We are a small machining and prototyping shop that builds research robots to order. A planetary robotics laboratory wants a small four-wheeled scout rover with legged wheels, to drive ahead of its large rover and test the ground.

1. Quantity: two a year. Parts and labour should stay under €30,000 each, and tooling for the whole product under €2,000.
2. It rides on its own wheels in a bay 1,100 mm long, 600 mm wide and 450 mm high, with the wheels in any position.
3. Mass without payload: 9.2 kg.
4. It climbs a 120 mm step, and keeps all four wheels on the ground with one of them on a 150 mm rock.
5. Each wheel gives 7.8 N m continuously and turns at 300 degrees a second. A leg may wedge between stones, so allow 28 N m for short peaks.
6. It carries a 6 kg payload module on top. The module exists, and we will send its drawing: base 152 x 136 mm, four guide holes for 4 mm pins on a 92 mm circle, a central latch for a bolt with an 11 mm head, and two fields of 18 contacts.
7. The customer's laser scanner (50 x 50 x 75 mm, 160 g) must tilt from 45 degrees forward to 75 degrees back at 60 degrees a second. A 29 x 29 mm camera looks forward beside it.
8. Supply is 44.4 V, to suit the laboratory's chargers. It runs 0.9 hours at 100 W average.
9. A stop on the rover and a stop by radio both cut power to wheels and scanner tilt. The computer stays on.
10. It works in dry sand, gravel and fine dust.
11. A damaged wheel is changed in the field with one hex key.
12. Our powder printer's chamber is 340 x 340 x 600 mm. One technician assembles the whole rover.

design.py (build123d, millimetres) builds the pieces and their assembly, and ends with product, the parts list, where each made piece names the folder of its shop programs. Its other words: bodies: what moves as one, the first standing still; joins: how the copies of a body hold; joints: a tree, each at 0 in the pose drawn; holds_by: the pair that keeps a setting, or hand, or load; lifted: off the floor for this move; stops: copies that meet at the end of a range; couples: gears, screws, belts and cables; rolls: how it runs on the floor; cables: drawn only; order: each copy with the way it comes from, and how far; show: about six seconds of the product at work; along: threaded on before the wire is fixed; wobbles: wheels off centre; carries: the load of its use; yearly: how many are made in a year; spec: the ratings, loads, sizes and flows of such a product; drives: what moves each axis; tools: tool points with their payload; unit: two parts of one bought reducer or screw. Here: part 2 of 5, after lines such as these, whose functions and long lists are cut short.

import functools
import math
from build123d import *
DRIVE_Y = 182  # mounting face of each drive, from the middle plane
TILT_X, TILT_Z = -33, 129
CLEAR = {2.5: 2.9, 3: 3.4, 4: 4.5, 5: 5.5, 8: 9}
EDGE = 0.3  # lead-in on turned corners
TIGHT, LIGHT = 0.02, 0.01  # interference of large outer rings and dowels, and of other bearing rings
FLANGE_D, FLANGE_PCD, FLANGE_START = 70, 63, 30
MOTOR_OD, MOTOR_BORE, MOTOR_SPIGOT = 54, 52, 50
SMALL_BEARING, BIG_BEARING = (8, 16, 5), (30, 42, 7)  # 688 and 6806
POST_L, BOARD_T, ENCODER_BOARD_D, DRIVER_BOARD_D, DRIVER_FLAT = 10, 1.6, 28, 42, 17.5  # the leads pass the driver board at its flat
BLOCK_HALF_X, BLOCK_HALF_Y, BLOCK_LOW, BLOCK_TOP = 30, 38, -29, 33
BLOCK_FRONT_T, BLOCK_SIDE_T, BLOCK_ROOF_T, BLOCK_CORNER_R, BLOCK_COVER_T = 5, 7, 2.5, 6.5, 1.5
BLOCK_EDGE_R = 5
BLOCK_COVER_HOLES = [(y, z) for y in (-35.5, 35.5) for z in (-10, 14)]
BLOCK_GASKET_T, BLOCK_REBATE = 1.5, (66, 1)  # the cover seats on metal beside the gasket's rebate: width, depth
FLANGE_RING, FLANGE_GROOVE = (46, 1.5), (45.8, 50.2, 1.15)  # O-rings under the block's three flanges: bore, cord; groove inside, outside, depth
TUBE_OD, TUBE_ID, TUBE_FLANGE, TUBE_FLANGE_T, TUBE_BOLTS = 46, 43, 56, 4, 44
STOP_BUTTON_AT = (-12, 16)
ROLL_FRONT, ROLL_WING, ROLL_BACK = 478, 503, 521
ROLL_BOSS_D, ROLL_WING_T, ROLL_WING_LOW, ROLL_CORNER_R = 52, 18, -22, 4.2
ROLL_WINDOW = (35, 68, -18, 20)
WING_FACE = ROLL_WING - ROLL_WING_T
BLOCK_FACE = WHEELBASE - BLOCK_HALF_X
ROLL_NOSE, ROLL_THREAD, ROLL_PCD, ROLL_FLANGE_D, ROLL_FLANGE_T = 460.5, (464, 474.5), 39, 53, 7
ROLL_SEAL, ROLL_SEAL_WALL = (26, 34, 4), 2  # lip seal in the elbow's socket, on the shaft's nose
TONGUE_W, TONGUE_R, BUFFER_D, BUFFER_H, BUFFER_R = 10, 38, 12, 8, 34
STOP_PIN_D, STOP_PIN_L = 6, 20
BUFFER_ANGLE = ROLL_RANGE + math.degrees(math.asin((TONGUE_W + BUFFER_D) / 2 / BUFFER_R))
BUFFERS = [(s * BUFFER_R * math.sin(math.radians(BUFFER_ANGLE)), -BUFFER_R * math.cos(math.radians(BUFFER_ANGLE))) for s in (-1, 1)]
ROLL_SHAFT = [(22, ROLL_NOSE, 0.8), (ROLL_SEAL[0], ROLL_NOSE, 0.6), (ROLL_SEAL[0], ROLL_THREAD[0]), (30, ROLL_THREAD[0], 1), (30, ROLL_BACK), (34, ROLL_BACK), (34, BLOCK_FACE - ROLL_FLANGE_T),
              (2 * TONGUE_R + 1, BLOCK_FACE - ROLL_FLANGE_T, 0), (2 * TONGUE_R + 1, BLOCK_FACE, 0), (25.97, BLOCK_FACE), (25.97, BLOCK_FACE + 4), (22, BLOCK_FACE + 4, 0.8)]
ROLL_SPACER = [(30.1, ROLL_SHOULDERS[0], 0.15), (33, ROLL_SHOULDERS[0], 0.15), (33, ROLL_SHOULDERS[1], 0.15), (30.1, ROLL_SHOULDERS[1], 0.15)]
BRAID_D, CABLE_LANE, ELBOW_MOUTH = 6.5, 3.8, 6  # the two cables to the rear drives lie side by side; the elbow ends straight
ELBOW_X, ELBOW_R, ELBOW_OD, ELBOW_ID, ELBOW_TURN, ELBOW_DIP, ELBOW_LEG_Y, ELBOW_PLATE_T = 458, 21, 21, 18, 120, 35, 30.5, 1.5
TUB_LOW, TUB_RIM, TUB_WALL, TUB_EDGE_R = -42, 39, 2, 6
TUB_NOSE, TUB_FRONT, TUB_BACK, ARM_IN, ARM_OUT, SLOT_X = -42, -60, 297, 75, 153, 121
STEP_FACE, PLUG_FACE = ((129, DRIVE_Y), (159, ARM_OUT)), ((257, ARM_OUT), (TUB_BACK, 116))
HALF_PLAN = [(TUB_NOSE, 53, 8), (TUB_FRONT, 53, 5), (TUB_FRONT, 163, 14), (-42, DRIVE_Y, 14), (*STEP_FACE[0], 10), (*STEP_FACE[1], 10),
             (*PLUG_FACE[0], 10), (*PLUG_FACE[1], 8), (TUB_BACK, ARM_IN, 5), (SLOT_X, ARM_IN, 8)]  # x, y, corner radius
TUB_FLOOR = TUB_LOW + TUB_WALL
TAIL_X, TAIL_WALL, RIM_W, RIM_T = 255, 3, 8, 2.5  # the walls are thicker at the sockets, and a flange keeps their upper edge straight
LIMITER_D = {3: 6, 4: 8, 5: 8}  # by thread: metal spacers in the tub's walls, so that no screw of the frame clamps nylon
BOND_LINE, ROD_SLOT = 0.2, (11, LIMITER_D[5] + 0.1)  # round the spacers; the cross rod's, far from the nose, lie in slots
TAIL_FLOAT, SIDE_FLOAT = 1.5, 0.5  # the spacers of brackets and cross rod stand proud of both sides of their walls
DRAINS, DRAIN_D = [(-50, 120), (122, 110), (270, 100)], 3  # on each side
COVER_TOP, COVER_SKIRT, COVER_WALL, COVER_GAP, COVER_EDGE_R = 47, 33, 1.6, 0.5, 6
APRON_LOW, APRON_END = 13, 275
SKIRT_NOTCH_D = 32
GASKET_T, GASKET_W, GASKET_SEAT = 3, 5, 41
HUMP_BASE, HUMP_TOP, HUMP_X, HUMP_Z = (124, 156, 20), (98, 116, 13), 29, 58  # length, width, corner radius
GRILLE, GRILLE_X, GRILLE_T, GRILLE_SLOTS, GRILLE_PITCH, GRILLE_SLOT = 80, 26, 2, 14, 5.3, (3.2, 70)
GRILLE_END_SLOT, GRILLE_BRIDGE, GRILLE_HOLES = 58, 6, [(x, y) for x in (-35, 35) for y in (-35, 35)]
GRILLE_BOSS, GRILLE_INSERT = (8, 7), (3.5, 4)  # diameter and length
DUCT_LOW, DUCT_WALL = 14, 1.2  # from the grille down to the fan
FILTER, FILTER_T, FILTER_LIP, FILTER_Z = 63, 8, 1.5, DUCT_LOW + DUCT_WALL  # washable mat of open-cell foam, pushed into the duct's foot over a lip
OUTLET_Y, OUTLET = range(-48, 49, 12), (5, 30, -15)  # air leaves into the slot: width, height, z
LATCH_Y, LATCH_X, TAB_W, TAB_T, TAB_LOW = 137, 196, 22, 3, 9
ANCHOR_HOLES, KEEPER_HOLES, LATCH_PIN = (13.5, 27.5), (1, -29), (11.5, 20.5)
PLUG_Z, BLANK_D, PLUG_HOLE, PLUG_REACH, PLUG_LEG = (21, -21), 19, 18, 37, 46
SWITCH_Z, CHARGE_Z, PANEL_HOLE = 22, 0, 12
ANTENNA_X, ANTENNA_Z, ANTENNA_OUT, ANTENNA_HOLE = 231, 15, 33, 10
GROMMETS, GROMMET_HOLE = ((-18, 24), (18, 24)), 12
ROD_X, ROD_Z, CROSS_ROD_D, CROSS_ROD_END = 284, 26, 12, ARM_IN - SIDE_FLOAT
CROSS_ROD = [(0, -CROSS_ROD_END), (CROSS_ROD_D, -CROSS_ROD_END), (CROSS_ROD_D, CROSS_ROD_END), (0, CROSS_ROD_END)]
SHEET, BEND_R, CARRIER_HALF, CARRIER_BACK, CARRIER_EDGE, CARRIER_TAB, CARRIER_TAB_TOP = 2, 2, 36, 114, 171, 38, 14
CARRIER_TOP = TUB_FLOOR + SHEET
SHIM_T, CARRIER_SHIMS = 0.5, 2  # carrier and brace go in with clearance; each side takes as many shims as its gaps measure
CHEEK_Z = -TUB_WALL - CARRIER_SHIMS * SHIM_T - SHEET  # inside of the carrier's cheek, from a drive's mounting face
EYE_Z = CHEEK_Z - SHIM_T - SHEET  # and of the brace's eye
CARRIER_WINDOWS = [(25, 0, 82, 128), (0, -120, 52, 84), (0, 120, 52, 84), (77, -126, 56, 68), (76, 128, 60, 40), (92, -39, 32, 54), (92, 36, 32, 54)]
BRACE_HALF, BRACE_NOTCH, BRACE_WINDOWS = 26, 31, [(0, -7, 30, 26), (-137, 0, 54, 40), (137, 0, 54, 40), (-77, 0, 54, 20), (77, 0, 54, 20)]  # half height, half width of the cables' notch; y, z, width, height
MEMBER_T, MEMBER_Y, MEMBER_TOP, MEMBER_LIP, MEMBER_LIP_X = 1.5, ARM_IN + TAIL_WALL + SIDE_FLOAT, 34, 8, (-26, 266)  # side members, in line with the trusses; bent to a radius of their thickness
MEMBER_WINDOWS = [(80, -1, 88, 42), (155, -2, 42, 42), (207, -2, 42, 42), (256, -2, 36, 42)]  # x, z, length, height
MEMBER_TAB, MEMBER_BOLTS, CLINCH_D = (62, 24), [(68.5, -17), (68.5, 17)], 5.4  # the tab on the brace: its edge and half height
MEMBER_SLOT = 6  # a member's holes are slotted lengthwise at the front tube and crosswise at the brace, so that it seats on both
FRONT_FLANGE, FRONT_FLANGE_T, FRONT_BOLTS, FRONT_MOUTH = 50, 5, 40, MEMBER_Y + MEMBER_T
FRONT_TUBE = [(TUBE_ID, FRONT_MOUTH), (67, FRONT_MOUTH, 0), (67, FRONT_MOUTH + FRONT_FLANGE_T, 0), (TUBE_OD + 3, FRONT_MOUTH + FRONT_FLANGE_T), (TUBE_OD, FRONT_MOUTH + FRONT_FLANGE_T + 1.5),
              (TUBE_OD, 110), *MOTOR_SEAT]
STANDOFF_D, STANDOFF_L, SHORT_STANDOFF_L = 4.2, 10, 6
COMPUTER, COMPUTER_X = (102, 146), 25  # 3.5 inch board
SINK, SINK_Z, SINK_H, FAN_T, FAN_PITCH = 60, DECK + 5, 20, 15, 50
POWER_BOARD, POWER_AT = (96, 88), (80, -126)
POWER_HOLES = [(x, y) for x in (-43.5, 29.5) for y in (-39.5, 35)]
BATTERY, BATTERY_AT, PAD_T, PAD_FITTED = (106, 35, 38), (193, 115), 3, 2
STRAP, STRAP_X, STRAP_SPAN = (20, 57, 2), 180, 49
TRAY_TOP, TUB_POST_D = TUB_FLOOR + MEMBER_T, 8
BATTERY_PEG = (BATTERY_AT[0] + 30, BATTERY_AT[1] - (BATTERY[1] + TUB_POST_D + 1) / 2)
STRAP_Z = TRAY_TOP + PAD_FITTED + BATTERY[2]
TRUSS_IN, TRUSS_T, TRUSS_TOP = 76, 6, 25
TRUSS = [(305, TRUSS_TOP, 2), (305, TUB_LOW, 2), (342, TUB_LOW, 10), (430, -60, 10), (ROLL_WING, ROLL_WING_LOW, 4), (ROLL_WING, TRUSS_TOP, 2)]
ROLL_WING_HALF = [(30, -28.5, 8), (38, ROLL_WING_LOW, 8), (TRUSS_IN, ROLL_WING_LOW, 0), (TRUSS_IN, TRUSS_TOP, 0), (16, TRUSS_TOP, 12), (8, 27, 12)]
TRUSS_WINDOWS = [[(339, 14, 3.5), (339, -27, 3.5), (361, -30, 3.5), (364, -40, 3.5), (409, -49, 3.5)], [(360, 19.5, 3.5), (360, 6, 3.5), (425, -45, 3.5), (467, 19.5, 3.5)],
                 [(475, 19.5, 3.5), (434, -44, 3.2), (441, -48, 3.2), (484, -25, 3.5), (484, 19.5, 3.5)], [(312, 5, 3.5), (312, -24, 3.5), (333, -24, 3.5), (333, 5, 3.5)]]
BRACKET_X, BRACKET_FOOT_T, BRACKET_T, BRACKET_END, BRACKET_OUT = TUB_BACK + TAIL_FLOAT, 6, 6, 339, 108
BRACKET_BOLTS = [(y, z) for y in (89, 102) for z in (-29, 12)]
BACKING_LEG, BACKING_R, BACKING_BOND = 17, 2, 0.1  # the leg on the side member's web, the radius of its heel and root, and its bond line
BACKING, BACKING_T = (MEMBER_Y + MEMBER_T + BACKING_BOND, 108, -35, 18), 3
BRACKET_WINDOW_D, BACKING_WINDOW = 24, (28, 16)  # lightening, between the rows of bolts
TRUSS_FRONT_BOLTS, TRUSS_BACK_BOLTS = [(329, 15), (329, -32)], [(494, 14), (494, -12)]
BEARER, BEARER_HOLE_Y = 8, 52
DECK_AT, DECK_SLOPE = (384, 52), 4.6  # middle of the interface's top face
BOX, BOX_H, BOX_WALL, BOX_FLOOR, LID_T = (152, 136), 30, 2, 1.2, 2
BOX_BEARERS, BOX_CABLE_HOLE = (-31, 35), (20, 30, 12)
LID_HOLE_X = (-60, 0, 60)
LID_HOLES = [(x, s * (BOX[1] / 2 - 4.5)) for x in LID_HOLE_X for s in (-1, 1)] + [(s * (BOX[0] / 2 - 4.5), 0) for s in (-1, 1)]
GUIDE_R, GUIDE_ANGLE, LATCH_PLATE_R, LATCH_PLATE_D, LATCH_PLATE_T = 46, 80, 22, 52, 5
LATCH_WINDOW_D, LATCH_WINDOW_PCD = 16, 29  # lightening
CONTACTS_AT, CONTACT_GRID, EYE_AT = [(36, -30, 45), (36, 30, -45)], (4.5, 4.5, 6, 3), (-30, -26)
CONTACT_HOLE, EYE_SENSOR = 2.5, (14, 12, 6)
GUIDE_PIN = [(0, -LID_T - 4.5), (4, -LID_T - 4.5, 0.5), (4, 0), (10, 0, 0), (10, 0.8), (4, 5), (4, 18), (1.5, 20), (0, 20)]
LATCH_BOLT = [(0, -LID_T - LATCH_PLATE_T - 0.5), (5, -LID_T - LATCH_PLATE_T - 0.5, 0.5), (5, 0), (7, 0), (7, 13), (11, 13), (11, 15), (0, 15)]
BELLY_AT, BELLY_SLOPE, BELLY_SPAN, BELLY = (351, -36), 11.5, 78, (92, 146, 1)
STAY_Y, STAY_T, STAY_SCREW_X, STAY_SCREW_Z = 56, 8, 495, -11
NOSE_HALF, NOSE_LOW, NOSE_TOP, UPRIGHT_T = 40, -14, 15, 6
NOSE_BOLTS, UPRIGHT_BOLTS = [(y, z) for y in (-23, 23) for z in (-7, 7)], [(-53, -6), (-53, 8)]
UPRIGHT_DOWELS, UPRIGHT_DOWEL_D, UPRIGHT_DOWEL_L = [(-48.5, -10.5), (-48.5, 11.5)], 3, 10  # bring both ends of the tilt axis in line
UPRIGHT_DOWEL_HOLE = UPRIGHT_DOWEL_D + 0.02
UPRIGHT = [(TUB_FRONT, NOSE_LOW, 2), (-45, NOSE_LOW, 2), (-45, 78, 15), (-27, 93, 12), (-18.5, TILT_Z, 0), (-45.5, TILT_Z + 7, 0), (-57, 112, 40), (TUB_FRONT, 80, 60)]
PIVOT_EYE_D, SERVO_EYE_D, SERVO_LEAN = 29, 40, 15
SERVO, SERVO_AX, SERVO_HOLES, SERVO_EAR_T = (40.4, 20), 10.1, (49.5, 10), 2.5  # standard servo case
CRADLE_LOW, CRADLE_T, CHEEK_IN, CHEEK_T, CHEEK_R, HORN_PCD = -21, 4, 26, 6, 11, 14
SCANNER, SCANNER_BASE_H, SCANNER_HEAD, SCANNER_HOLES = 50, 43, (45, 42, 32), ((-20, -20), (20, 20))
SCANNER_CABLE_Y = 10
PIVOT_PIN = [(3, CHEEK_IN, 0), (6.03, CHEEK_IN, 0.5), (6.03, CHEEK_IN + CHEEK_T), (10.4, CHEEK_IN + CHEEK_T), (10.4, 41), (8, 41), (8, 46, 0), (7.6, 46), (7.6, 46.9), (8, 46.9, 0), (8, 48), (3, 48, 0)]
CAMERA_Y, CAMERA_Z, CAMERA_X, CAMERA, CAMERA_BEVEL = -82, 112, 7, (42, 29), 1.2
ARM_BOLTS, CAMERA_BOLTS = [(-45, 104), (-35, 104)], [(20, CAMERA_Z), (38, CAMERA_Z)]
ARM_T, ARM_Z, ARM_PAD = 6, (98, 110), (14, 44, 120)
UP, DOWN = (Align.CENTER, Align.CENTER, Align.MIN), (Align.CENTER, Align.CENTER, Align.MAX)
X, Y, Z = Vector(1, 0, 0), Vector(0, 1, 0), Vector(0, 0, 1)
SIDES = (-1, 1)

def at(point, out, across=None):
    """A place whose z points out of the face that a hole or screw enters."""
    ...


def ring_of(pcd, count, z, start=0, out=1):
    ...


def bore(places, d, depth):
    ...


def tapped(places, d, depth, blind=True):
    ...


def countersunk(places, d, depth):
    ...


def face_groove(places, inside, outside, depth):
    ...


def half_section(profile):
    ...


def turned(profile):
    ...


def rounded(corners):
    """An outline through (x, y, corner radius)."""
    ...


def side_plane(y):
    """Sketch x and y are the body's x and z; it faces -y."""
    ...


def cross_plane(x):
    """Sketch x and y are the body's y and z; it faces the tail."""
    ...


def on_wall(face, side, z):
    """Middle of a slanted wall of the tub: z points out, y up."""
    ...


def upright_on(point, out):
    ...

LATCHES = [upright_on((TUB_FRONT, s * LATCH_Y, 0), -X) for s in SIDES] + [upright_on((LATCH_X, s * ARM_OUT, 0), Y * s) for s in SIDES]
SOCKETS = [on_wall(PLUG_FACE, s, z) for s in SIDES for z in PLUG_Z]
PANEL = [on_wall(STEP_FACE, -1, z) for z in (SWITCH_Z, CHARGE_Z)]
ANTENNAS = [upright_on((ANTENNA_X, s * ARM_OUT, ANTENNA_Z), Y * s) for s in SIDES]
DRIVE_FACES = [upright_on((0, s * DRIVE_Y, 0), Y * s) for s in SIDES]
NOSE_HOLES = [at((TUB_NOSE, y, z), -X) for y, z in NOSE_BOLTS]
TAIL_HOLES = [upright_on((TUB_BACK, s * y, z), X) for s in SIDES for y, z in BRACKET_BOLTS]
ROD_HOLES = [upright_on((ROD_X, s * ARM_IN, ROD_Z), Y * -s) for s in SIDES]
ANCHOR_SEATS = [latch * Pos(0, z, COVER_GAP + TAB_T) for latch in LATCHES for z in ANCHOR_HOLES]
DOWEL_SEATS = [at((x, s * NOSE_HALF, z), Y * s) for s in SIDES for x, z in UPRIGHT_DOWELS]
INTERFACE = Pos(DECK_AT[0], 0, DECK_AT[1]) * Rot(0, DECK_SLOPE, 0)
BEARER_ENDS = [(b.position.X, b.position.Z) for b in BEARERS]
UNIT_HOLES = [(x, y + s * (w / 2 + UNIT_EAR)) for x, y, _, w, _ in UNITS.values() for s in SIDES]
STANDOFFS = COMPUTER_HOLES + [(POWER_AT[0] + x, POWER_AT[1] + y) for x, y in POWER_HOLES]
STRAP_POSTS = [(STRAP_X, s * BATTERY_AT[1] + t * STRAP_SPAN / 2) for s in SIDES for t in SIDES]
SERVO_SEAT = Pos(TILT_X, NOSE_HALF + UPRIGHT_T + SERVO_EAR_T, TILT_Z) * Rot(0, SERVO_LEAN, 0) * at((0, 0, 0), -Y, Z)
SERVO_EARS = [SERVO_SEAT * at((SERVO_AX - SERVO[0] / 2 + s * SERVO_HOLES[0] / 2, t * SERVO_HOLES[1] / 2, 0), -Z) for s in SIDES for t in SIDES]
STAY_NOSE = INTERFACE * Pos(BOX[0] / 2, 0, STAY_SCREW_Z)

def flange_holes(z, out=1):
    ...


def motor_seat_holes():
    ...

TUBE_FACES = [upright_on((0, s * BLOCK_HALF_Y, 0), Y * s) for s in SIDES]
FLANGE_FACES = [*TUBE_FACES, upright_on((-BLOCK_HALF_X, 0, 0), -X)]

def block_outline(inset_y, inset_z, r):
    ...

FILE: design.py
def make_axle_block():
    inner = cross_plane(BLOCK_FRONT_T - BLOCK_HALF_X)
    with BuildPart() as block:
        with Locations((0, 0, BLOCK_LOW)):
            Box(2 * BLOCK_HALF_X, 2 * BLOCK_HALF_Y, BLOCK_TOP - BLOCK_LOW, align=UP)
        fillet(block.edges().filter_by(Axis.Y).group_by(Axis.Z)[-1].sort_by(Axis.X)[0], BLOCK_EDGE_R)
        with Locations((BLOCK_HALF_X, 0, BLOCK_LOW)):
            Box(*BLOCK_REBATE[::-1], BLOCK_TOP - BLOCK_LOW, align=(Align.MAX, Align.CENTER, Align.MIN), mode=Mode.SUBTRACT)
        extrude(inner * block_outline(BLOCK_SIDE_T, BLOCK_ROOF_T, BLOCK_CORNER_R), 2 * BLOCK_HALF_X, mode=Mode.SUBTRACT)
        bore([inner.location], 26, BLOCK_FRONT_T)
        bore([inner.location * p for p in ring_of(ROLL_PCD, 6, 0)], CLEAR[4], BLOCK_FRONT_T)
        bore(TUBE_FACES, TUBE_OD, BLOCK_SIDE_T + 2)
        face_groove(FLANGE_FACES, *FLANGE_GROOVE)
        tapped([f * p for f in TUBE_FACES for p in ring_of(TUBE_BOLTS * math.sqrt(2), 4, 0, 45)], 4, BLOCK_SIDE_T + 2)
        tapped([at((BLOCK_HALF_X, y, z), X) for y, z in BLOCK_COVER_HOLES], 2.5, 4.5)
        bore([Pos(*STOP_BUTTON_AT, BLOCK_TOP)], 16.2, BLOCK_ROOF_T)
    return block.part


def make_block_cover():
    with BuildPart() as cover:
        extrude(block_outline(0, 0, 1), BLOCK_COVER_T)
        with Locations(*BLOCK_COVER_HOLES):
            Hole(CLEAR[2.5] / 2)
    return cover.part


def make_block_gasket():
    with BuildPart() as gasket:
        with BuildSketch():
            add(block_outline(BLOCK_HALF_Y - BLOCK_REBATE[0] / 2 + 0.1, 0, 0.5))
            add(block_outline(BLOCK_SIDE_T + 1, BLOCK_ROOF_T + 1, BLOCK_CORNER_R), mode=Mode.SUBTRACT)
        extrude(amount=BLOCK_GASKET_T)
    return gasket.part


def make_roll_spacer():
    return turned(ROLL_SPACER)


def make_roll_shaft():
    with BuildPart() as shaft:
        revolve(half_section(ROLL_SHAFT), Axis.Z)
        with BuildSketch(Plane.XY.offset(ROLL_NOSE)) as flange:
            Circle(ROLL_FLANGE_D / 2)
            Rectangle(TONGUE_W, TONGUE_R - 1, align=(Align.CENTER, Align.MAX))
            fillet([v for v in flange.vertices() if abs(abs(v.X) - TONGUE_W / 2) < 0.01 and v.Y > -ROLL_FLANGE_D / 2], 4.2)
        extrude(amount=100, mode=Mode.INTERSECT)
        tapped(ring_of(ROLL_PCD, 6, BLOCK_FACE), 4, ROLL_FLANGE_T, blind=False)
    return shaft.part


def make_roll_housing():
    y0, y1, z0, z1 = ROLL_WINDOW
    front, back, pin_hole = at((ROLL_FRONT, 0, 0), -X), at((ROLL_BACK, 0, 0), X), STOP_PIN_L - BUFFER_H + 1
    with BuildSketch() as boss:
        Circle(ROLL_BOSS_D / 2)
        for side in SIDES:
            with Locations(Rot(0, 0, side * BUFFER_ANGLE) * Pos(0, 10 - BUFFER_R)):
                SlotCenterToCenter(20, 2 * STOP_PIN_D, 90)  # seats of the stops
        fillet([v for v in boss.vertices() if v.Y < -1 and abs(math.hypot(v.X, v.Y) - ROLL_BOSS_D / 2) < 0.01], ROLL_CORNER_R)
    with BuildSketch() as wings:
        add(rounded(ROLL_WING_HALF + [(-y, z, r) for y, z, r in ROLL_WING_HALF[::-1]]))
        with Locations(*[(s * (y0 + y1) / 2, (z0 + z1) / 2) for s in SIDES]):
            RectangleRounded(y1 - y0, z1 - z0, 5.5, mode=Mode.SUBTRACT)
    with BuildPart() as housing:
        extrude(cross_plane(ROLL_FRONT) * boss.sketch, ROLL_BACK - ROLL_FRONT, dir=X)
        extrude(cross_plane(ROLL_WING) * wings.sketch, ROLL_WING_T, dir=-X)
        bore([back], 39, ROLL_BACK - ROLL_FRONT)
        bore([front, back], BIG_BEARING[1] - TIGHT, BIG_BEARING[2])
        with Locations(front, back):
            Cone(BIG_BEARING[1] / 2 - TIGHT / 2, BIG_BEARING[1] / 2 + EDGE, EDGE, align=DOWN, mode=Mode.SUBTRACT)
        tapped([at((ROLL_FRONT, y, z), -X) for y, z in BUFFERS], 3, 8)
        bore([at((ROLL_BACK, y, z), X) for y, z in BUFFERS], STOP_PIN_D - TIGHT, pin_hole)
        with Locations(*[at((ROLL_BACK - pin_hole, y, z), X) for y, z in BUFFERS]):
            Cone(0, 2.9, 1.7, align=DOWN, mode=Mode.SUBTRACT)  # the drill's point
        tapped([at((WING_FACE, s * ELBOW_LEG_Y, 0), -X) for s in SIDES], 3, 9.5)
        tapped([at((x, s * TRUSS_IN, z), Y * s) for s in SIDES for x, z in TRUSS_BACK_BOLTS], 5, TRUSS_IN - y1 + 1, blind=False)
        tapped([Pos(STAY_SCREW_X, s * STAY_Y, TRUSS_TOP) for s in SIDES], 3, TRUSS_TOP - z1 + 1, blind=False)
    return housing.part


ELBOW_PLANE = Plane((ELBOW_X, 0, 0), x_dir=-X, z_dir=-X.cross(-Y.rotate(Axis.X, ELBOW_DIP)))  # x into the elbow, y the way that it turns


ELBOW_END = ELBOW_PLANE.location * Pos(0, ELBOW_R, 0) * Rot(0, 0, ELBOW_TURN) * at((0, -ELBOW_R, 0), X, Z)  # z out of its mouth
ROLL_SEAL_SEAT = at((ELBOW_X + ELBOW_PLATE_T + ROLL_SEAL[2], 0, 0), X)


def make_cable_elbow():
    with BuildPart() as elbow:
        with BuildSketch(cross_plane(ELBOW_X)):
            SlotCenterToCenter(2 * ELBOW_LEG_Y, 8)
        extrude(amount=ELBOW_PLATE_T)
        with Locations(ROLL_SEAL_SEAT):
            add(sleeve(0, ROLL_SEAL[1] + 2 * ROLL_SEAL_WALL, -ROLL_SEAL[2] - ELBOW_PLATE_T, 0, 0.8))
        bore([ROLL_SEAL_SEAT], ROLL_SEAL[1] + 0.1, ROLL_SEAL[2])  # the seal is bedded in sealant
        with Locations(*[at((ELBOW_X, s * ELBOW_LEG_Y, 0), X) for s in SIDES]):
            Cylinder(4, WING_FACE - ELBOW_X, align=UP)
        with BuildSketch(cross_plane(ELBOW_X)):
            Circle(ELBOW_OD / 2)
            Circle(ELBOW_ID / 2, mode=Mode.SUBTRACT)
        revolve(axis=Axis(ELBOW_PLANE.from_local_coords((0, ELBOW_R, 0)), ELBOW_PLANE.z_dir), revolution_arc=ELBOW_TURN)
        with BuildSketch(Plane(ELBOW_END)):
            Circle(ELBOW_OD / 2)
            Circle(ELBOW_ID / 2, mode=Mode.SUBTRACT)
        extrude(amount=ELBOW_MOUTH)
        bore([at((ELBOW_X, 0, 0), -X)], ELBOW_ID, ELBOW_PLATE_T)
        bore([at((ELBOW_X, s * ELBOW_LEG_Y, 0), -X) for s in SIDES], CLEAR[3], WING_FACE - ELBOW_X)
    return elbow.part


# ================================================================ trusses and payload interface
def make_truss():
    with BuildPart() as truss:
        with BuildSketch() as web:
            add(rounded(TRUSS))
            for window in TRUSS_WINDOWS:
                add(rounded(window), mode=Mode.SUBTRACT)
            x, z = BEARER_ENDS[1]
            with Locations((x, z + 4)):
                SlotCenterToCenter(8, 9, 90)  # lug for the rear bearer
            fillet([v for v in web.vertices() if abs(abs(v.X - x) - 4.5) < 0.01 and abs(v.Y - TRUSS_WINDOWS[1][0][1]) < 0.01], 3.2)
            with Locations(*BEARER_ENDS):
                Circle(CLEAR[4] / 2, mode=Mode.SUBTRACT)
            with Locations(*TRUSS_FRONT_BOLTS, *TRUSS_BACK_BOLTS):
                Circle(CLEAR[5] / 2, mode=Mode.SUBTRACT)
        extrude(amount=TRUSS_T)
    return truss.part


BRACKET_MID = (BRACKET_BOLTS[0][1] + BRACKET_BOLTS[1][1]) / 2


def make_frame_bracket():
    """Drawn for the right side, about its middle height; turned over it fits the left."""
    low, high = TUB_LOW + 1.5 - BRACKET_MID, BRACKET_MID - TUB_LOW - 1.5
    with BuildPart() as bracket:
        with Locations((BRACKET_X, TRUSS_IN - BRACKET_T, low)):
            Box(BRACKET_END - BRACKET_X, BRACKET_T, high - low, align=Align.MIN)
            Box(BRACKET_FOOT_T, BRACKET_OUT - TRUSS_IN + BRACKET_T, high - low, align=Align.MIN)
        with BuildSketch(side_plane(TRUSS_IN)):
            with Locations((BRACKET_END, 0)):
                RectangleRounded(56, 32, 8)
        extrude(amount=BRACKET_T, mode=Mode.SUBTRACT)
        bore([at((BRACKET_X, (TRUSS_IN + BRACKET_OUT) / 2, 0), -X)], BRACKET_WINDOW_D, BRACKET_FOOT_T)
        tapped([at((BRACKET_X, y, z - BRACKET_MID), -X) for y, z in BRACKET_BOLTS], 4, BRACKET_FOOT_T, blind=False)
        tapped([at((x, TRUSS_IN, z - BRACKET_MID), Y) for x, z in TRUSS_FRONT_BOLTS], 5, BRACKET_T, blind=False)
    return bracket.part


def make_backing_plate():  # an angle in the side member's last bend: it leads the web's load to the bracket's screws
    y0, y1, z0, z1 = BACKING
    root, tip = y0 + BACKING_T, BACKING_T - BACKING_LEG
    with BuildPart() as plate:
        with BuildSketch(Plane.XZ):
            add(rounded([(y0, BACKING_T, BACKING_R), (y1, BACKING_T, 0), (y1, 0, 0), (root, 0, BACKING_R), (root, tip, 0), (y0, tip, 0)]))
        extrude(amount=(z1 - z0) / 2, both=True)
        fillet(plate.edges().filter_by(Axis.Z).group_by(Axis.X)[-1], 3)
        with BuildSketch():
            with Locations(((BRACKET_BOLTS[0][0] + BRACKET_BOLTS[-1][0]) / 2, 0)):
                SlotOverall(*BACKING_WINDOW, 90)
            with Locations(*[(y, z - BRACKET_MID) for y, z in BRACKET_BOLTS]):
                Circle(CLEAR[4] / 2)
        extrude(amount=BACKING_T, mode=Mode.SUBTRACT)
    return plate.part


def make_bearer():
    with BuildPart() as bearer:
        Box(BEARER, 2 * TRUSS_IN, BEARER)
        tapped([at((0, s * TRUSS_IN, 0), Y * s) for s in SIDES], 4, 8)
        tapped([Pos(0, s * BEARER_HOLE_Y, BEARER / 2) for s in SIDES], 3, BEARER, blind=False)
    return bearer.part


def make_belly_plate():
    with BuildPart() as plate:
        with BuildSketch():
            RectangleRounded(*BELLY[:2], 3)
            with GridLocations(BELLY_SPAN, 2 * BEARER_HOLE_Y, 2, 2):
                Circle(CLEAR[3] / 2, mode=Mode.SUBTRACT)
        extrude(amount=BELLY[2])
    return plate.part


def make_interface_box():
    """z = 0 is the top of its lid."""
    floor, x, y = -LID_T - BOX_H + BOX_FLOOR, BOX[0] / 2 - BOX_WALL, BOX[1] / 2 - BOX_WALL
    half = [(x - 6.5, 4, 2), (x, 4, 4.2), (x, y, 4.2)]
    for u in LID_HOLE_X[::-1]:  # a boss under each lid screw
        half += [(u + 4, y, 4.2), (u + 4, y - 6.5, 2), (u - 4, y - 6.5, 2), (u - 4, y, 4.2)]
    half += [(-x, y, 4.2), (-x, 4, 4.2), (6.5 - x, 4, 2)]
    with BuildPart() as box:
        with BuildSketch(Plane.XY.offset(-LID_T - BOX_H)):
            RectangleRounded(*BOX, 3)
        extrude(amount=BOX_H)
        extrude(Plane.XY.offset(floor) * rounded(half + [(-u, -v, r) for u, v, r in half]), BOX_H, mode=Mode.SUBTRACT)
        tapped([Pos(u, v, -LID_T) for u, v in LID_HOLES], 3, 6.5)
        bore([Pos(u, s * BEARER_HOLE_Y, floor) for u in BOX_BEARERS for s in SIDES], CLEAR[3], BOX_FLOOR)
        bore([Pos(*BOX_CABLE_HOLE[:2], floor)], BOX_CABLE_HOLE[2], BOX_FLOOR)
        bore([at((BOX[0] / 2, s * STAY_Y, STAY_SCREW_Z), X) for s in SIDES], CLEAR[3], BOX_WALL)
    return box.part


CONTACTS = [Pos(x, y, 0) * Rot(0, 0, turn) for x, y, turn in CONTACTS_AT]
GUIDES = ring_of(2 * GUIDE_R, 4, 0, GUIDE_ANGLE)
LATCH_PLATE_HOLES = ring_of(2 * LATCH_PLATE_R, 4, 0, GUIDE_ANGLE - 10)

def make_interface_lid():
    with BuildPart() as lid:
        with BuildSketch():
            RectangleRounded(*BOX, 3)
        extrude(amount=-LID_T)
        bore([Pos(x, y, 0) for x, y in LID_HOLES] + LATCH_PLATE_HOLES, CLEAR[3], LID_T)
        bore([Pos()], CLEAR[5], LID_T)
        bore(GUIDES, 4.1, LID_T)
        bore([c * p for c in CONTACTS for p in GridLocations(*CONTACT_GRID).local_locations], CONTACT_HOLE, LID_T)
        bore([Pos(*EYE_AT, 0)], 24, 0.5)
        bore([Pos(*EYE_AT, 0)], 8, LID_T)
    return lid.part


def make_latch_plate():
    with BuildPart() as plate:
        with Locations((0, 0, -LID_T)):
            Cylinder(LATCH_PLATE_D / 2, LATCH_PLATE_T, align=DOWN)
        bore(ring_of(LATCH_WINDOW_PCD, 4, -LID_T, GUIDE_ANGLE + 35), LATCH_WINDOW_D, LATCH_PLATE_T)
        tapped([Pos(0, 0, -LID_T)], 5, LATCH_PLATE_T, blind=False)
        tapped([Pos(0, 0, -LID_T) * p for p in LATCH_PLATE_HOLES], 3, LATCH_PLATE_T, blind=False)
    return plate.part


def make_stay():
    """Sketch x and y are the body's x and z."""
    top, low = (INTERFACE * Pos(BOX[0] / 2, 0, 0)).position, (INTERFACE * Pos(BOX[0] / 2, 0, -21)).position
    foot = low.X - (low.Z - TRUSS_TOP) * math.tan(math.radians(DECK_SLOPE))
    with BuildPart() as stay:
        with BuildSketch():
            add(rounded([(top.X, top.Z, 0), (foot, TRUSS_TOP, 0), (ROLL_WING - 2, TRUSS_TOP, 0), (ROLL_WING - 2, TRUSS_TOP + 4, 1), (487, TRUSS_TOP + 4, 3.2), (469, top.Z - 0.7, 4)]))
            add(rounded([(468.5, TRUSS_TOP + 3, 2.1), (483, TRUSS_TOP + 3, 2.1), (468.5, 41.5, 2.1)]), mode=Mode.SUBTRACT)
        extrude(amount=STAY_T / 2, both=True)
        bore([Rot(-90, 0, 0) * Pos(STAY_SCREW_X, 0, TRUSS_TOP + 4)], CLEAR[3], 4)
        tapped([Rot(-90, 0, 0) * STAY_NOSE * at((0, 0, 0), -X)], 3, 5.5)
    return stay.part


# ================================================================ front body
@functools.cache
def plan(grow):
    """The tub's outline from above, grown all round."""
    with BuildSketch() as outline:
        add(rounded(HALF_PLAN + [(x, -y, r) for x, y, r in HALF_PLAN[::-1]]))
        if grow:
            offset(amount=grow)
    return outline.sketch


def slab(grow, low, high, under=0, over=0):
    with BuildPart() as block:
        extrude(Plane.XY.offset(low) * plan(grow), high - low, dir=Z)
        if under:
            fillet(block.edges().group_by(Axis.Z)[0], under)
        if over:
            fillet(block.edges().group_by(Axis.Z)[-1], over)
    return block.part


ACROSS_CHAMBER = Rot(0, 45, 0)  # tub and cover fit the printer only on their sides and corner to corner


def nested(shell):
    with BuildPart() as piece:
        add(ACROSS_CHAMBER * shell)
    return piece.part


def make_tub():
    length, width, _ = BATTERY
    with BuildPart() as room:
        add(slab(-TUB_WALL, TUB_FLOOR, TUB_RIM, under=TUB_EDGE_R - TUB_WALL))
        split(bisect_by=cross_plane(TAIL_X), keep=Keep.BOTTOM)
    with BuildPart() as tub:
        add(slab(0, TUB_LOW, TUB_RIM, under=TUB_EDGE_R))
        add(room.part, mode=Mode.SUBTRACT)
        add(slab(-TAIL_WALL, TUB_FLOOR, TUB_RIM, under=TUB_EDGE_R - TUB_WALL), mode=Mode.SUBTRACT)
        with BuildSketch(Plane.XY.offset(TUB_RIM)):
            add(plan(-TUB_WALL / 2))
            add(plan(-RIM_W), mode=Mode.SUBTRACT)
            Rectangle(2 * (CARRIER_BACK + 2), 2 * (CARRIER_EDGE + 2), mode=Mode.SUBTRACT)  # the carrier goes in here
            with Locations(*[(0, s * (ARM_IN + BRACKET_OUT) / 2) for s in SIDES]):
                Rectangle(2 * TUB_BACK, BRACKET_OUT - ARM_IN + 8, mode=Mode.SUBTRACT)  # and the side members here
            with Locations((CARRIER_HALF + 4, 0)):
                Rectangle(TUB_BACK, 3 * DRIVE_Y, align=(Align.MIN, Align.CENTER), mode=Mode.INTERSECT)
        extrude(amount=-RIM_T)
        with Locations(*[(TUB_NOSE + TUB_WALL, s * (CARRIER_TAB + 4), 0) for s in SIDES]):
            Box(SHEET, 7, 2 * BRACE_HALF, align=(Align.MIN, Align.CENTER, Align.CENTER))  # seats of the brace
        keepers = [latch * Pos(0, z, 0) for latch in LATCHES for z in KEEPER_HOLES]
        with Locations(*keepers):
            Cylinder(3.5, 9, align=DOWN)
        with Locations(*[(x, y, TUB_FLOOR) for x, y in STRAP_POSTS]):
            Cylinder(TUB_POST_D / 2, STRAP_Z - TUB_FLOOR, align=UP)
        with Locations(*[(BATTERY_AT[0] + t * (length / 2 + 1.5), s * BATTERY_AT[1], TUB_FLOOR) for s in SIDES for t in SIDES]):
            Box(2, width, 10, align=UP)  # end stops of the batteries
        with Locations(*[(BATTERY_PEG[0], s * BATTERY_PEG[1], TUB_FLOOR) for s in SIDES]):
            Cylinder(TUB_POST_D / 2, 10, align=UP)  # and their side stops
        with Locations(*[on_wall(PLUG_FACE, s, sum(PLUG_Z) / 2) for s in SIDES]):
            add(turned([(0, 0), (BLANK_D, 0), (BLANK_D - 8, 3.5, 0, 12), (0, 3.5)]))  # blank for a third socket
        bore(keepers, 2.3, 9)
        bore([Pos(x, y, STRAP_Z) for x, y in STRAP_POSTS], 2.3, 10)
        bore(DRIVE_FACES, MOTOR_OD + 0.5, TUB_WALL)
        bore([f * p for f in DRIVE_FACES for p in flange_holes(0)], LIMITER_D[3] + 2 * BOND_LINE, TUB_WALL)
        bore(SOCKETS, PLUG_HOLE + 0.3, TAIL_WALL)
        bore(PANEL, PANEL_HOLE + 0.3, TUB_WALL)
        bore(ANTENNAS, ANTENNA_HOLE + 0.3, TUB_WALL)
        bore([at((TUB_NOSE, y, z), -X) for y, z in GROMMETS], GROMMET_HOLE, TUB_WALL)
        bore(NOSE_HOLES, LIMITER_D[4] + 2 * BOND_LINE, TUB_WALL)
        bore(TAIL_HOLES, LIMITER_D[4] + 2 * BOND_LINE, TAIL_WALL)
        bore([Pos(x, s * y, TUB_FLOOR) for x, y in DRAINS for s in SIDES], DRAIN_D, TUB_WALL)
        with BuildSketch(*map(Plane, ROD_HOLES)):
            SlotOverall(*ROD_SLOT)
        extrude(amount=-TAIL_WALL, mode=Mode.SUBTRACT)
        with BuildSketch(cross_plane(SLOT_X)):
            with Locations(*[(y, OUTLET[2]) for y in OUTLET_Y]):
                SlotOverall(OUTLET[1], OUTLET[0], 90)
        extrude(amount=-TUB_WALL, mode=Mode.SUBTRACT)
    return nested(tub.part)


def hump(inset):
    """The raised deck over the computer, rounded at its upper edge."""
    with BuildPart() as deck:
        for z, (length, width, r) in ((COVER_TOP, HUMP_BASE), (HUMP_Z, HUMP_TOP)):
            with BuildSketch(Plane.XY.offset(z - inset)):
                with Locations((HUMP_X, 0)):
                    RectangleRounded(length - inset, width - inset, r - inset / 2)
        loft(ruled=True)
        fillet(deck.edges().group_by(Axis.Z)[-1], 9 - inset)
    return deck.part


GRILLE_SEATS = [Pos(GRILLE_X + x, y, HUMP_Z) for x, y in GRILLE_HOLES]


def duct(grow):
    with BuildPart() as funnel:
        for x, z, length, width in ((COMPUTER_X, FILTER_Z + FILTER_T, SINK - 2, SINK - 2), (GRILLE_X, HUMP_Z, GRILLE - 7, GRILLE - 8)):
            with BuildSketch(Plane.XY.offset(z)):
                with Locations((x, 0)):
                    RectangleRounded(length + 2 * grow, width + 2 * grow, 1 + grow)
        loft(ruled=True)
    return funnel.part


def filter_holder():  # open toward the nose
    pane = (SINK - 4) / 2
    with BuildPart() as holder:
        with Locations((COMPUTER_X, 0, DUCT_LOW)):
            Box(FILTER + 2 * DUCT_WALL, FILTER + 2 * DUCT_WALL, FILTER_T + 2 * DUCT_WALL, align=UP)
            with GridLocations(pane + 2, pane + 2, 2, 2):
                Box(pane, pane, DUCT_WALL, align=UP, mode=Mode.SUBTRACT)
        with Locations((COMPUTER_X, 0, FILTER_Z)):
            Box(FILTER, FILTER, FILTER_T, align=UP, mode=Mode.SUBTRACT)
            with Locations((-DUCT_WALL, 0, FILTER_LIP)):
                Box(FILTER, FILTER, FILTER_T - FILTER_LIP, align=UP, mode=Mode.SUBTRACT)
    return holder.part


def make_filter_mat():
    with BuildPart() as mat:
        with BuildSketch():
            RectangleRounded(FILTER, FILTER, 1)
        extrude(amount=FILTER_T)
    return mat.part


def make_cover():
    outer = COVER_GAP + COVER_WALL
    with BuildPart() as cover:
        add(slab(outer, COVER_SKIRT, COVER_TOP, over=COVER_EDGE_R))
        add(hump(0))
        fillet(cover.faces().filter_by(Plane.XY).filter_by(lambda f: abs(f.center().Z - COVER_TOP) < 0.01)[0].inner_wires()[0].edges(), 9)
        with BuildSketch(Plane.XY.offset(APRON_LOW)):
            add(plan(outer))
            with Locations((SLOT_X - 5, 0)):
                Rectangle(APRON_END - SLOT_X + 5, 2 * ARM_IN + 10, align=(Align.MIN, Align.CENTER), mode=Mode.INTERSECT)
        extrude(amount=COVER_SKIRT - APRON_LOW)
        for latch in LATCHES:
            with BuildSketch(Plane(latch).offset(COVER_GAP)):
                with Locations((0, (TAB_LOW + COVER_TOP - COVER_EDGE_R - 1) / 2)):
                    RectangleRounded(TAB_W, COVER_TOP - COVER_EDGE_R - 1 - TAB_LOW, 4)
            extrude(amount=TAB_T)
        add(slab(COVER_GAP, APRON_LOW, GASKET_SEAT), mode=Mode.SUBTRACT)
        add(slab(-GASKET_W + COVER_GAP, GASKET_SEAT, COVER_TOP - COVER_WALL), mode=Mode.SUBTRACT)
        add(hump(COVER_WALL), mode=Mode.SUBTRACT)
        add(duct(DUCT_WALL))
        add(filter_holder())
        add(duct(0), mode=Mode.SUBTRACT)
        with Locations(*GRILLE_SEATS):
            Cylinder(GRILLE_BOSS[0] / 2, GRILLE_BOSS[1], align=DOWN)
        bore(GRILLE_SEATS, GRILLE_INSERT[0], GRILLE_BOSS[1])  # for heat-set inserts M2.5
        bore([face * Pos(0, 0, outer) for face in DRIVE_FACES], FLANGE_D + 2, outer)
        bore([socket * Pos(0, 0, outer + 1) for socket in SOCKETS[::2]], SKIRT_NOTCH_D, outer + 1)
        bore(ANCHOR_SEATS, 4, TAB_T)  # for heat-set inserts M3
    return nested(cover.part)


def make_gasket():  # against the dust that the wheels throw; the body is ventilated, not watertight
    with BuildPart() as gasket:
        with BuildSketch():
            add(plan(COVER_GAP - 0.2))
            add(plan(COVER_GAP - GASKET_W), mode=Mode.SUBTRACT)
        extrude(amount=GASKET_T)
    return gasket.part


def make_grille():
    width, length = GRILLE_SLOT
    with BuildPart() as grille:
        with BuildSketch():
            RectangleRounded(GRILLE, GRILLE, 3)
            with GridLocations(GRILLE_PITCH, (length + GRILLE_BRIDGE) / 2, 2, 2):
                SlotOverall((length - GRILLE_BRIDGE) / 2, width, 90, mode=Mode.SUBTRACT)
            for span in range(3, GRILLE_SLOTS, 2):
                with GridLocations(span * GRILLE_PITCH, 0, 2, 1):
                    SlotOverall(length if span < GRILLE_SLOTS - 1 else GRILLE_END_SLOT, width, 90, mode=Mode.SUBTRACT)
        extrude(amount=GRILLE_T)
        countersunk([Pos(x, y, GRILLE_T) for x, y in GRILLE_HOLES], 2.5, GRILLE_T)
    return grille.part


CARRIER_SIDE = DRIVE_Y + CHEEK_Z - BEND_R  # where the floor ends and the bends begin
CARRIER_NOSE = TUB_NOSE + TUB_WALL + SHEET + BEND_R


def carrier_floor():
    half = [(CARRIER_NOSE, CARRIER_TAB, 0), (CARRIER_NOSE + 4, CARRIER_TAB, 1.5), (CARRIER_NOSE + 4, 64, 1.5), (-CARRIER_HALF, 64, 0), (-CARRIER_HALF, CARRIER_SIDE, 0),
            (CARRIER_HALF, CARRIER_SIDE, 0), (CARRIER_HALF, CARRIER_EDGE, 2), (CARRIER_BACK, CARRIER_EDGE, 3)]
    with BuildSketch() as floor:
        add(rounded(half + [(x, -y, r) for x, y, r in half[::-1]]))
        for x, y, length, width in CARRIER_WINDOWS:
            with Locations((x, y)):
                RectangleRounded(length, width, 8, mode=Mode.SUBTRACT)
        with Locations(*STANDOFFS, *UNIT_HOLES):
            Circle(STANDOFF_D / 2, mode=Mode.SUBTRACT)
    return floor.sketch


def carrier_cheek():
    """The upturned end that carries a drive; the drive's axis is the origin."""
    with BuildSketch() as cheek:
        Circle(CARRIER_HALF)
        Rectangle(2 * CARRIER_HALF, -CARRIER_TOP - BEND_R, align=(Align.CENTER, Align.MAX))
        with Locations((0, CARRIER_TOP + BEND_R)):
            Rectangle(2 * CARRIER_HALF, 10, align=(Align.CENTER, Align.MAX), mode=Mode.SUBTRACT)
        Circle(MOTOR_OD / 2 + 0.15, mode=Mode.SUBTRACT)
        with PolarLocations(FLANGE_PCD / 2, 6, FLANGE_START):
            Circle(CLEAR[3] / 2, mode=Mode.SUBTRACT)
    return cheek.sketch


def carrier_tab():
    """The upturned nose that carries the sensor head."""
    low = CARRIER_TOP + BEND_R
    with BuildSketch() as tab:
        add(rounded([(-CARRIER_TAB, low, 0), (CARRIER_TAB, low, 0), (CARRIER_TAB, CARRIER_TAB_TOP, 5), (-CARRIER_TAB, CARRIER_TAB_TOP, 5)]))
        with Locations(*NOSE_BOLTS):
            Circle(CLEAR[4] / 2, mode=Mode.SUBTRACT)
    return tab.sketch


def bend_section(centre, out, up, radius=BEND_R, thickness=SHEET):
    """A quarter ring: a sheet that runs along out turns up."""
    with BuildSketch(Plane(centre, x_dir=out, z_dir=out.cross(up))) as quarter:
        Circle(radius + thickness)
        Circle(radius, mode=Mode.SUBTRACT)
        Rectangle(10, 10, align=(Align.MIN, Align.MAX), mode=Mode.INTERSECT)
    return quarter.sketch


def make_carrier():
    with BuildPart() as carrier:
        extrude(Plane.XY.offset(TUB_FLOOR) * carrier_floor(), SHEET, dir=Z)
        for out, reach, half, flange in ((-Y, CARRIER_SIDE, CARRIER_HALF, carrier_cheek()), (Y, CARRIER_SIDE, CARRIER_HALF, carrier_cheek()), (-X, -CARRIER_NOSE, CARRIER_TAB, carrier_tab())):
            extrude(Plane(upright_on(out * (reach + BEND_R), out)) * flange, SHEET, dir=out)
            extrude(bend_section(out * reach + Z * (CARRIER_TOP + BEND_R), out, Z), half, both=True)
    return carrier.part


BRACE_X, BRACE_SIDE = CARRIER_NOSE, DRIVE_Y + EYE_Z - BEND_R  # back of its web; where the web ends and the bends begin


def brace_web():
    """Sketch x and y are the body's y and z."""
    half = [(BRACE_SIDE, -BRACE_HALF, 0), (BRACE_SIDE, BRACE_HALF, 0), (BRACE_NOTCH + 6, BRACE_HALF, 3), (BRACE_NOTCH, CARRIER_TAB_TOP, 3)]
    with BuildSketch() as web:
        add(rounded(half + [(-y, z, r) for y, z, r in half[::-1]]))
        for y, z, width, high in BRACE_WINDOWS:
            with Locations((y, z)):
                RectangleRounded(width, high, 8, mode=Mode.SUBTRACT)
        with Locations(*NOSE_BOLTS):
            Circle(CLEAR[4] / 2, mode=Mode.SUBTRACT)
        with Locations(*[(s * y, z) for s in SIDES for y, z in MEMBER_BOLTS]):
            Circle(CLINCH_D / 2, mode=Mode.SUBTRACT)
    return web.sketch


def brace_eye():
    """The end that lies on a cheek of the carrier; sketch x and y are the body's x and z."""
    with BuildSketch() as eye:
        Circle(FLANGE_D / 2)
        Rectangle(-BRACE_X - BEND_R, 2 * BRACE_HALF, align=(Align.MAX, Align.CENTER))
        with Locations((BRACE_X + BEND_R, 0)):
            Rectangle(10, FLANGE_D, align=(Align.MAX, Align.CENTER), mode=Mode.SUBTRACT)
        Circle(MOTOR_OD / 2 + 0.15, mode=Mode.SUBTRACT)
        with PolarLocations(FLANGE_PCD / 2, 6, FLANGE_START):
            Circle(CLEAR[3] / 2, mode=Mode.SUBTRACT)
    return eye.sketch


def make_brace():  # ties the two front drives together, on edge, against the wheels' side loads
    with BuildPart() as brace:
        extrude(cross_plane(BRACE_X) * brace_web(), SHEET, dir=-X)
        for out in (-Y, Y):
            extrude(side_plane(out.Y * (BRACE_SIDE + BEND_R)) * brace_eye(), SHEET, dir=out)
            extrude(bend_section(out * BRACE_SIDE + X * (BRACE_X + BEND_R), out, X), BRACE_HALF, both=True)
    return brace.part


def make_drive_shim():
    with BuildPart() as shim:
        Cylinder(FLANGE_D / 2, SHIM_T, align=UP)
        Hole(MOTOR_OD / 2 + 0.25)
        bore(flange_holes(SHIM_T), CLEAR[3], SHIM_T)
    return shim.part


def make_front_tube():  # leads a front drive's torque into the side member, and shields its boards
    with BuildPart() as tube:
        revolve(half_section(FRONT_TUBE), Axis.Z)
        with BuildSketch(Plane.XY.offset(FRONT_MOUTH)):
            Circle(FRONT_FLANGE)
            RectangleRounded(FRONT_FLANGE, FRONT_FLANGE, 6, mode=Mode.SUBTRACT)
        extrude(amount=FRONT_FLANGE_T, mode=Mode.SUBTRACT)
        tapped(ring_of(FRONT_BOLTS * math.sqrt(2), 4, FRONT_MOUTH, 45, -1), 4, FRONT_FLANGE_T, blind=False)
        motor_seat_holes()
    return tube.part


MEMBER_BEND = 2 * MEMBER_T  # outside radius
MEMBER_NOSE, MEMBER_TAIL = BRACE_X + MEMBER_BEND, TUB_BACK - TAIL_WALL - TAIL_FLOAT - MEMBER_BEND  # where the web ends and the bends begin
MEMBER_LOW, MEMBER_HIGH = TUB_FLOOR + MEMBER_BEND, MEMBER_TOP - MEMBER_BEND
TRAY_L, TRAY_EDGE = BATTERY[0] - 2, BATTERY_AT[1] + BATTERY[1] / 2 - 1
TRAY_HOLES, TRAY_HOLE_D = [(STRAP_X, BATTERY_AT[1] - STRAP_SPAN / 2), BATTERY_PEG], TUB_POST_D + 1  # for the tub's posts


def member_web():
    """Sketch x and y are the body's x and z."""
    lip_front, tab, foot_low = MEMBER_LIP_X[0], MEMBER_TAB[1], BACKING[2]
    with BuildSketch() as web:
        add(rounded([(MEMBER_NOSE, -tab, 0), (lip_front, MEMBER_LOW, 4), (TAIL_X - 6, MEMBER_LOW, 2), (TAIL_X - 1, foot_low - 1, 2), (MEMBER_TAIL, foot_low, 0),
                     (MEMBER_TAIL, MEMBER_HIGH, 2), (lip_front, MEMBER_HIGH, 0), (MEMBER_NOSE, tab, 0)]))
        for x, z, length, high in MEMBER_WINDOWS:
            with Locations((x, z)):
                RectangleRounded(length, high, 8, mode=Mode.SUBTRACT)
        Circle(TUBE_ID / 2 + 0.5, mode=Mode.SUBTRACT)
        with GridLocations(FRONT_BOLTS, FRONT_BOLTS, 2, 2):
            SlotOverall(MEMBER_SLOT, CLEAR[4], mode=Mode.SUBTRACT)
        with Locations((ROD_X, ROD_Z)):
            Circle(CLEAR[5] / 2, mode=Mode.SUBTRACT)
    return web.sketch


def member_tab(root, edge, low, high, bolts, slotted=False):
    """Sketch x and y are the body's y and z."""
    with BuildSketch() as tab:
        add(rounded([(root, low, 0), (edge, low, 3), (edge, high, 3), (root, high, 0)]))
        with Locations(*bolts):
            if slotted:
                SlotOverall(MEMBER_SLOT, CLEAR[4], mode=Mode.SUBTRACT)
            else:
                Circle(CLEAR[4] / 2, mode=Mode.SUBTRACT)
    return tab.sketch


NOSE_TAB = (FRONT_MOUTH - MEMBER_BEND, MEMBER_TAB[0], -MEMBER_TAB[1], MEMBER_TAB[1], MEMBER_BOLTS, True)
TAIL_TAB = (MEMBER_Y + MEMBER_BEND, *BACKING[1:], BRACKET_BOLTS)


@functools.cache
def make_right_member():  # joins the front drive to the truss; its tray guards the battery from below
    root, lip_x, lip_l, tray_x = MEMBER_Y + MEMBER_BEND, sum(MEMBER_LIP_X) / 2, MEMBER_LIP_X[1] - MEMBER_LIP_X[0], BATTERY_AT[0]
    outward, lip = (Align.CENTER, Align.MIN, Align.MIN), MEMBER_LIP - MEMBER_BEND
    with BuildPart() as member:
        extrude(side_plane(MEMBER_Y) * member_web(), MEMBER_T, dir=Y)
        for x, out, up, tab in ((MEMBER_NOSE, -X, -Y, NOSE_TAB), (MEMBER_TAIL, X, Y, TAIL_TAB)):
            y, _, low, high, *_ = tab
            extrude(bend_section((x, y, (low + high) / 2), out, up, MEMBER_T, MEMBER_T), (high - low) / 2, both=True)
            extrude(cross_plane(x + out.X * MEMBER_T) * member_tab(*tab), MEMBER_T, dir=out)
        for centre, out, up, length in (((lip_x, root, MEMBER_HIGH), Z, Y, lip_l), ((tray_x, root, MEMBER_LOW), -Z, Y, TRAY_L), ((tray_x, TRAY_EDGE, MEMBER_LOW), Y, Z, TRAY_L)):
            extrude(bend_section(centre, out, up, MEMBER_T, MEMBER_T), length / 2, both=True)
        with Locations((lip_x, root, MEMBER_TOP - MEMBER_T)):
            Box(lip_l, lip, MEMBER_T, align=outward)
        with Locations((tray_x, root, TUB_FLOOR)):
            Box(TRAY_L, TRAY_EDGE - root, MEMBER_T, align=outward)
        with Locations((tray_x, TRAY_EDGE + MEMBER_T, MEMBER_LOW)):
            Box(TRAY_L, MEMBER_T, lip, align=outward)
        bore([Pos(x, y, TRAY_TOP) for x, y in TRAY_HOLES], TRAY_HOLE_D, MEMBER_T)
    return member.part


def make_left_member():
    with BuildPart() as member:
        mirror(make_right_member(), Plane.XZ)
    return member.part


def make_power_board():
    with BuildPart() as board:
        with BuildSketch():
            RectangleRounded(*POWER_BOARD, 2)
            with Locations(*POWER_HOLES):
                Circle(1.6, mode=Mode.SUBTRACT)
        extrude(amount=BOARD_T)
    return board.part


def make_battery_pad():
    with BuildPart() as pad:
        with BuildSketch():
            RectangleRounded(BATTERY[0] - 4, BATTERY[1] - 2, 3)
        extrude(amount=PAD_T)
    return pad.part


def make_battery_strap():
    with BuildPart() as strap:
        with BuildSketch():
            RectangleRounded(*STRAP[:2], 4)
            with GridLocations(0, STRAP_SPAN, 1, 2):
                Circle(CLEAR[3] / 2, mode=Mode.SUBTRACT)
        extrude(amount=STRAP[2])
    return strap.part


def make_cross_rod():
    with BuildPart() as rod:
        revolve(half_section(CROSS_ROD), Axis.Z)
        tapped([at((0, 0, s * CROSS_ROD_END), Z * s) for s in SIDES], 5, 11)
    return rod.part


# ================================================================ sensor head
def make_nose_block():
    dowel_hole = UPRIGHT_DOWEL_L / 2 + 1
    with BuildPart() as block:
        with Locations((TUB_FRONT, 0, NOSE_LOW)):
            Box(TUB_NOSE - TUB_FRONT, 2 * NOSE_HALF, NOSE_TOP - NOSE_LOW, align=(Align.MIN, Align.CENTER, Align.MIN))
        with BuildSketch(cross_plane(TUB_NOSE)):
            with Locations((0, (NOSE_LOW + NOSE_TOP) / 2)):
                RectangleRounded(36, NOSE_TOP - NOSE_LOW - 6, 5.5)
        extrude(amount=TUB_FRONT - TUB_NOSE + 3, mode=Mode.SUBTRACT)
        tapped([at((TUB_NOSE, y, z), X) for y, z in NOSE_BOLTS], 4, 10)
        tapped([at((x, s * NOSE_HALF, z), Y * s) for s in SIDES for x, z in UPRIGHT_BOLTS], 4, 8)
        bore(DOWEL_SEATS, UPRIGHT_DOWEL_D - TIGHT, dowel_hole)
        with Locations(*[seat * Pos(0, 0, -dowel_hole) for seat in DOWEL_SEATS]):
            Cone(0, 1.4, 0.8, align=DOWN, mode=Mode.SUBTRACT)  # the drill's point
    return block.part


def upright_outline(eye_d):
    """Sketch x and y are the body's x and z."""
    with BuildSketch() as outline:
        add(rounded(UPRIGHT))
        with Locations((TILT_X, TILT_Z)):
            Circle(eye_d / 2)
        with Locations(*UPRIGHT_BOLTS):
            Circle(CLEAR[4] / 2, mode=Mode.SUBTRACT)
        with Locations(*UPRIGHT_DOWELS):
            Circle(UPRIGHT_DOWEL_HOLE / 2, mode=Mode.SUBTRACT)
    return outline.sketch


def make_left_upright():
    seat = Pos(TILT_X, TILT_Z, UPRIGHT_T)
    with BuildPart() as upright:
        extrude(upright_outline(PIVOT_EYE_D), UPRIGHT_T, dir=Z)
        bore([seat], 13.6, UPRIGHT_T)
        bore([seat], SMALL_BEARING[1] - LIGHT, SMALL_BEARING[2])
        with Locations(seat):
            Cone(SMALL_BEARING[1] / 2 - LIGHT / 2, SMALL_BEARING[1] / 2 + EDGE, EDGE, align=DOWN, mode=Mode.SUBTRACT)
        tapped([Pos(x, z, UPRIGHT_T) for x, z in ARM_BOLTS], 3, UPRIGHT_T, blind=False)
    return upright.part


def make_right_upright():
    local = side_plane(NOSE_HALF + UPRIGHT_T).location.inverse()
    with BuildPart() as upright:
        extrude(upright_outline(SERVO_EYE_D), UPRIGHT_T, dir=Z)
        with BuildSketch(Plane(local * SERVO_SEAT)):
            with Locations((SERVO_AX - SERVO[0] / 2, 0)):
                RectangleRounded(SERVO[0] + 0.6, SERVO[1] + 0.6, 1.6)  # window of a standard servo
        extrude(amount=SERVO_EAR_T + UPRIGHT_T, mode=Mode.SUBTRACT)
        tapped([local * ear for ear in SERVO_EARS], 3, SERVO_EAR_T + UPRIGHT_T, blind=False)
    return upright.part


HORN_HOLES = [at((0, CHEEK_IN + CHEEK_T, 0), Y, X) * p for p in ring_of(HORN_PCD, 4, 0)]


def make_cradle():
    """Upright, with the tilt axis along y through the origin."""
    half, floor = SCANNER / 2, CRADLE_LOW + CRADLE_T
    with BuildSketch() as cheek:
        add(rounded([(-half, CRADLE_LOW, 0), (half, CRADLE_LOW, 0), (half, floor, 0), (8.3, 7.2, 0), (-8.3, 7.2, 0), (-half, floor, 0)]))
        Circle(CHEEK_R)
    with BuildPart() as cradle:
        extrude(side_plane(0) * cheek.sketch, CHEEK_IN + CHEEK_T, both=True)
        with Locations((0, 0, floor)):
            Box(2 * SCANNER, 2 * CHEEK_IN, 40, align=UP, mode=Mode.SUBTRACT)
        bore([Pos(x, y, floor) for x, y in SCANNER_HOLES], CLEAR[3], CRADLE_T)
        bore([Pos(0, SCANNER_CABLE_Y, floor)], 10, CRADLE_T)
        bore([at((0, s * (CHEEK_IN + CHEEK_T), 0), Y * s) for s in SIDES], 6, CHEEK_T)
        tapped(HORN_HOLES, 2.5, CHEEK_T, blind=False)
    return cradle.part


def make_camera_arm():  # sketched in the body's x and z
    x0, x1, top = ARM_PAD
    reach = -CAMERA_Y - CAMERA[1] / 2 - NOSE_HALF - UPRIGHT_T
    with BuildPart() as arm:
        extrude(rounded([(-50, ARM_Z[0], 3), (x1, ARM_Z[0], 3), (x1, top, 3), (x0, top, 3), (x0, ARM_Z[1], 5.2), (-50, ARM_Z[1], 3)]), ARM_T)
        with BuildSketch():
            with Locations(((x0 + x1) / 2, CAMERA_Z + 1)):
                RectangleRounded(x1 - x0, 2 * (top - CAMERA_Z - 1), 3)
        extrude(amount=reach)
        bore([Pos(x, z, ARM_T) for x, z in ARM_BOLTS], CLEAR[3], ARM_T)
        bore([Pos(x, z, reach) for x, z in CAMERA_BOLTS], CLEAR[3], reach)
    return arm.part


def make_guide_pin():
    return turned(GUIDE_PIN)


def make_latch_bolt():
    return turned(LATCH_BOLT)


def make_pivot_pin():
    return turned(PIVOT_PIN)

# ================================================================ bought parts
HEADS = {"ISO4762": {2.5: (4.5, 2.5, 2), 3: (5.5, 3, 2.5), 4: (7, 4, 3), 5: (8.5, 5, 4)}, "ISO7380": {2.5: (4.7, 1.4, 1.5), 3: (5.7, 1.65, 2), 4: (7.6, 2.2, 2.5)},
         "ISO10642": {2.5: (5.6, 1.55, 1.5), 3: (6.72, 1.86, 2)}, "ISO4026": {3: (3, 0, 1.5)}, "ISO4017": {5: (8, 3.5, 0)}, "TAPPING": {2.9: (5.5, 2.4, 0)}}  # head across, head high, key


@functools.cache
def screw(name):
    """A screw by its standard name; the origin is on the face that bears on the work."""
    kind, size = name.split()
    d, length = map(float, size.lstrip("M").split("x"))
    across, high, key = HEADS[kind][d]
    tip = [(0, -length), (0.76 * d, -length), (d, 0.12 * d - length)] if kind != "TAPPING" else [(0, -length), (0.6, -length), (d, 0.8 * d - length)]
    head = {"ISO4762": [(d, 0), (across, 0, 0), (across, high, 0.1 * d), (0, high)],
            "ISO7380": [(d, 0), (across, 0, 0), (across, 0.15 * high), (0.85 * across, 0.55 * high), (0.5 * across, high), (0, high)],
            "TAPPING": [(d, 0), (across, 0, 0), (across, 0.55 * high), (0.65 * across, high), (0, high)],
            "ISO10642": [(d, -high), (across, 0), (0, 0)], "ISO4026": [(d, 0, 0), (0, 0)], "ISO4017": [(d, 0, 0), (0, 0)]}[kind]
    with BuildPart() as bolt:
        revolve(half_section(tip + head), Axis.Z)
        if kind == "ISO4017":
            extrude(hexagon(across), high)
        elif kind == "TAPPING":
            with Locations((0, 0, high), Location((0, 0, high), 90)):
                Box(d, 0.6, 1.3, align=DOWN, mode=Mode.SUBTRACT)
        else:
            extrude(Plane.XY.offset(head[-1][1]) * hexagon(key), -0.5 * d if kind != "ISO7380" else -0.4 * d, mode=Mode.SUBTRACT)
    return bolt.part


def hexagon(across):
    with BuildSketch() as flats:
        RegularPolygon(across / 2, 6, major_radius=False)
    return flats.sketch


def sleeve(bore_d, d, low, high, edge=0):
    return turned([(bore_d, low, edge), (d, low, edge), (d, high, edge), (bore_d, high, edge)])
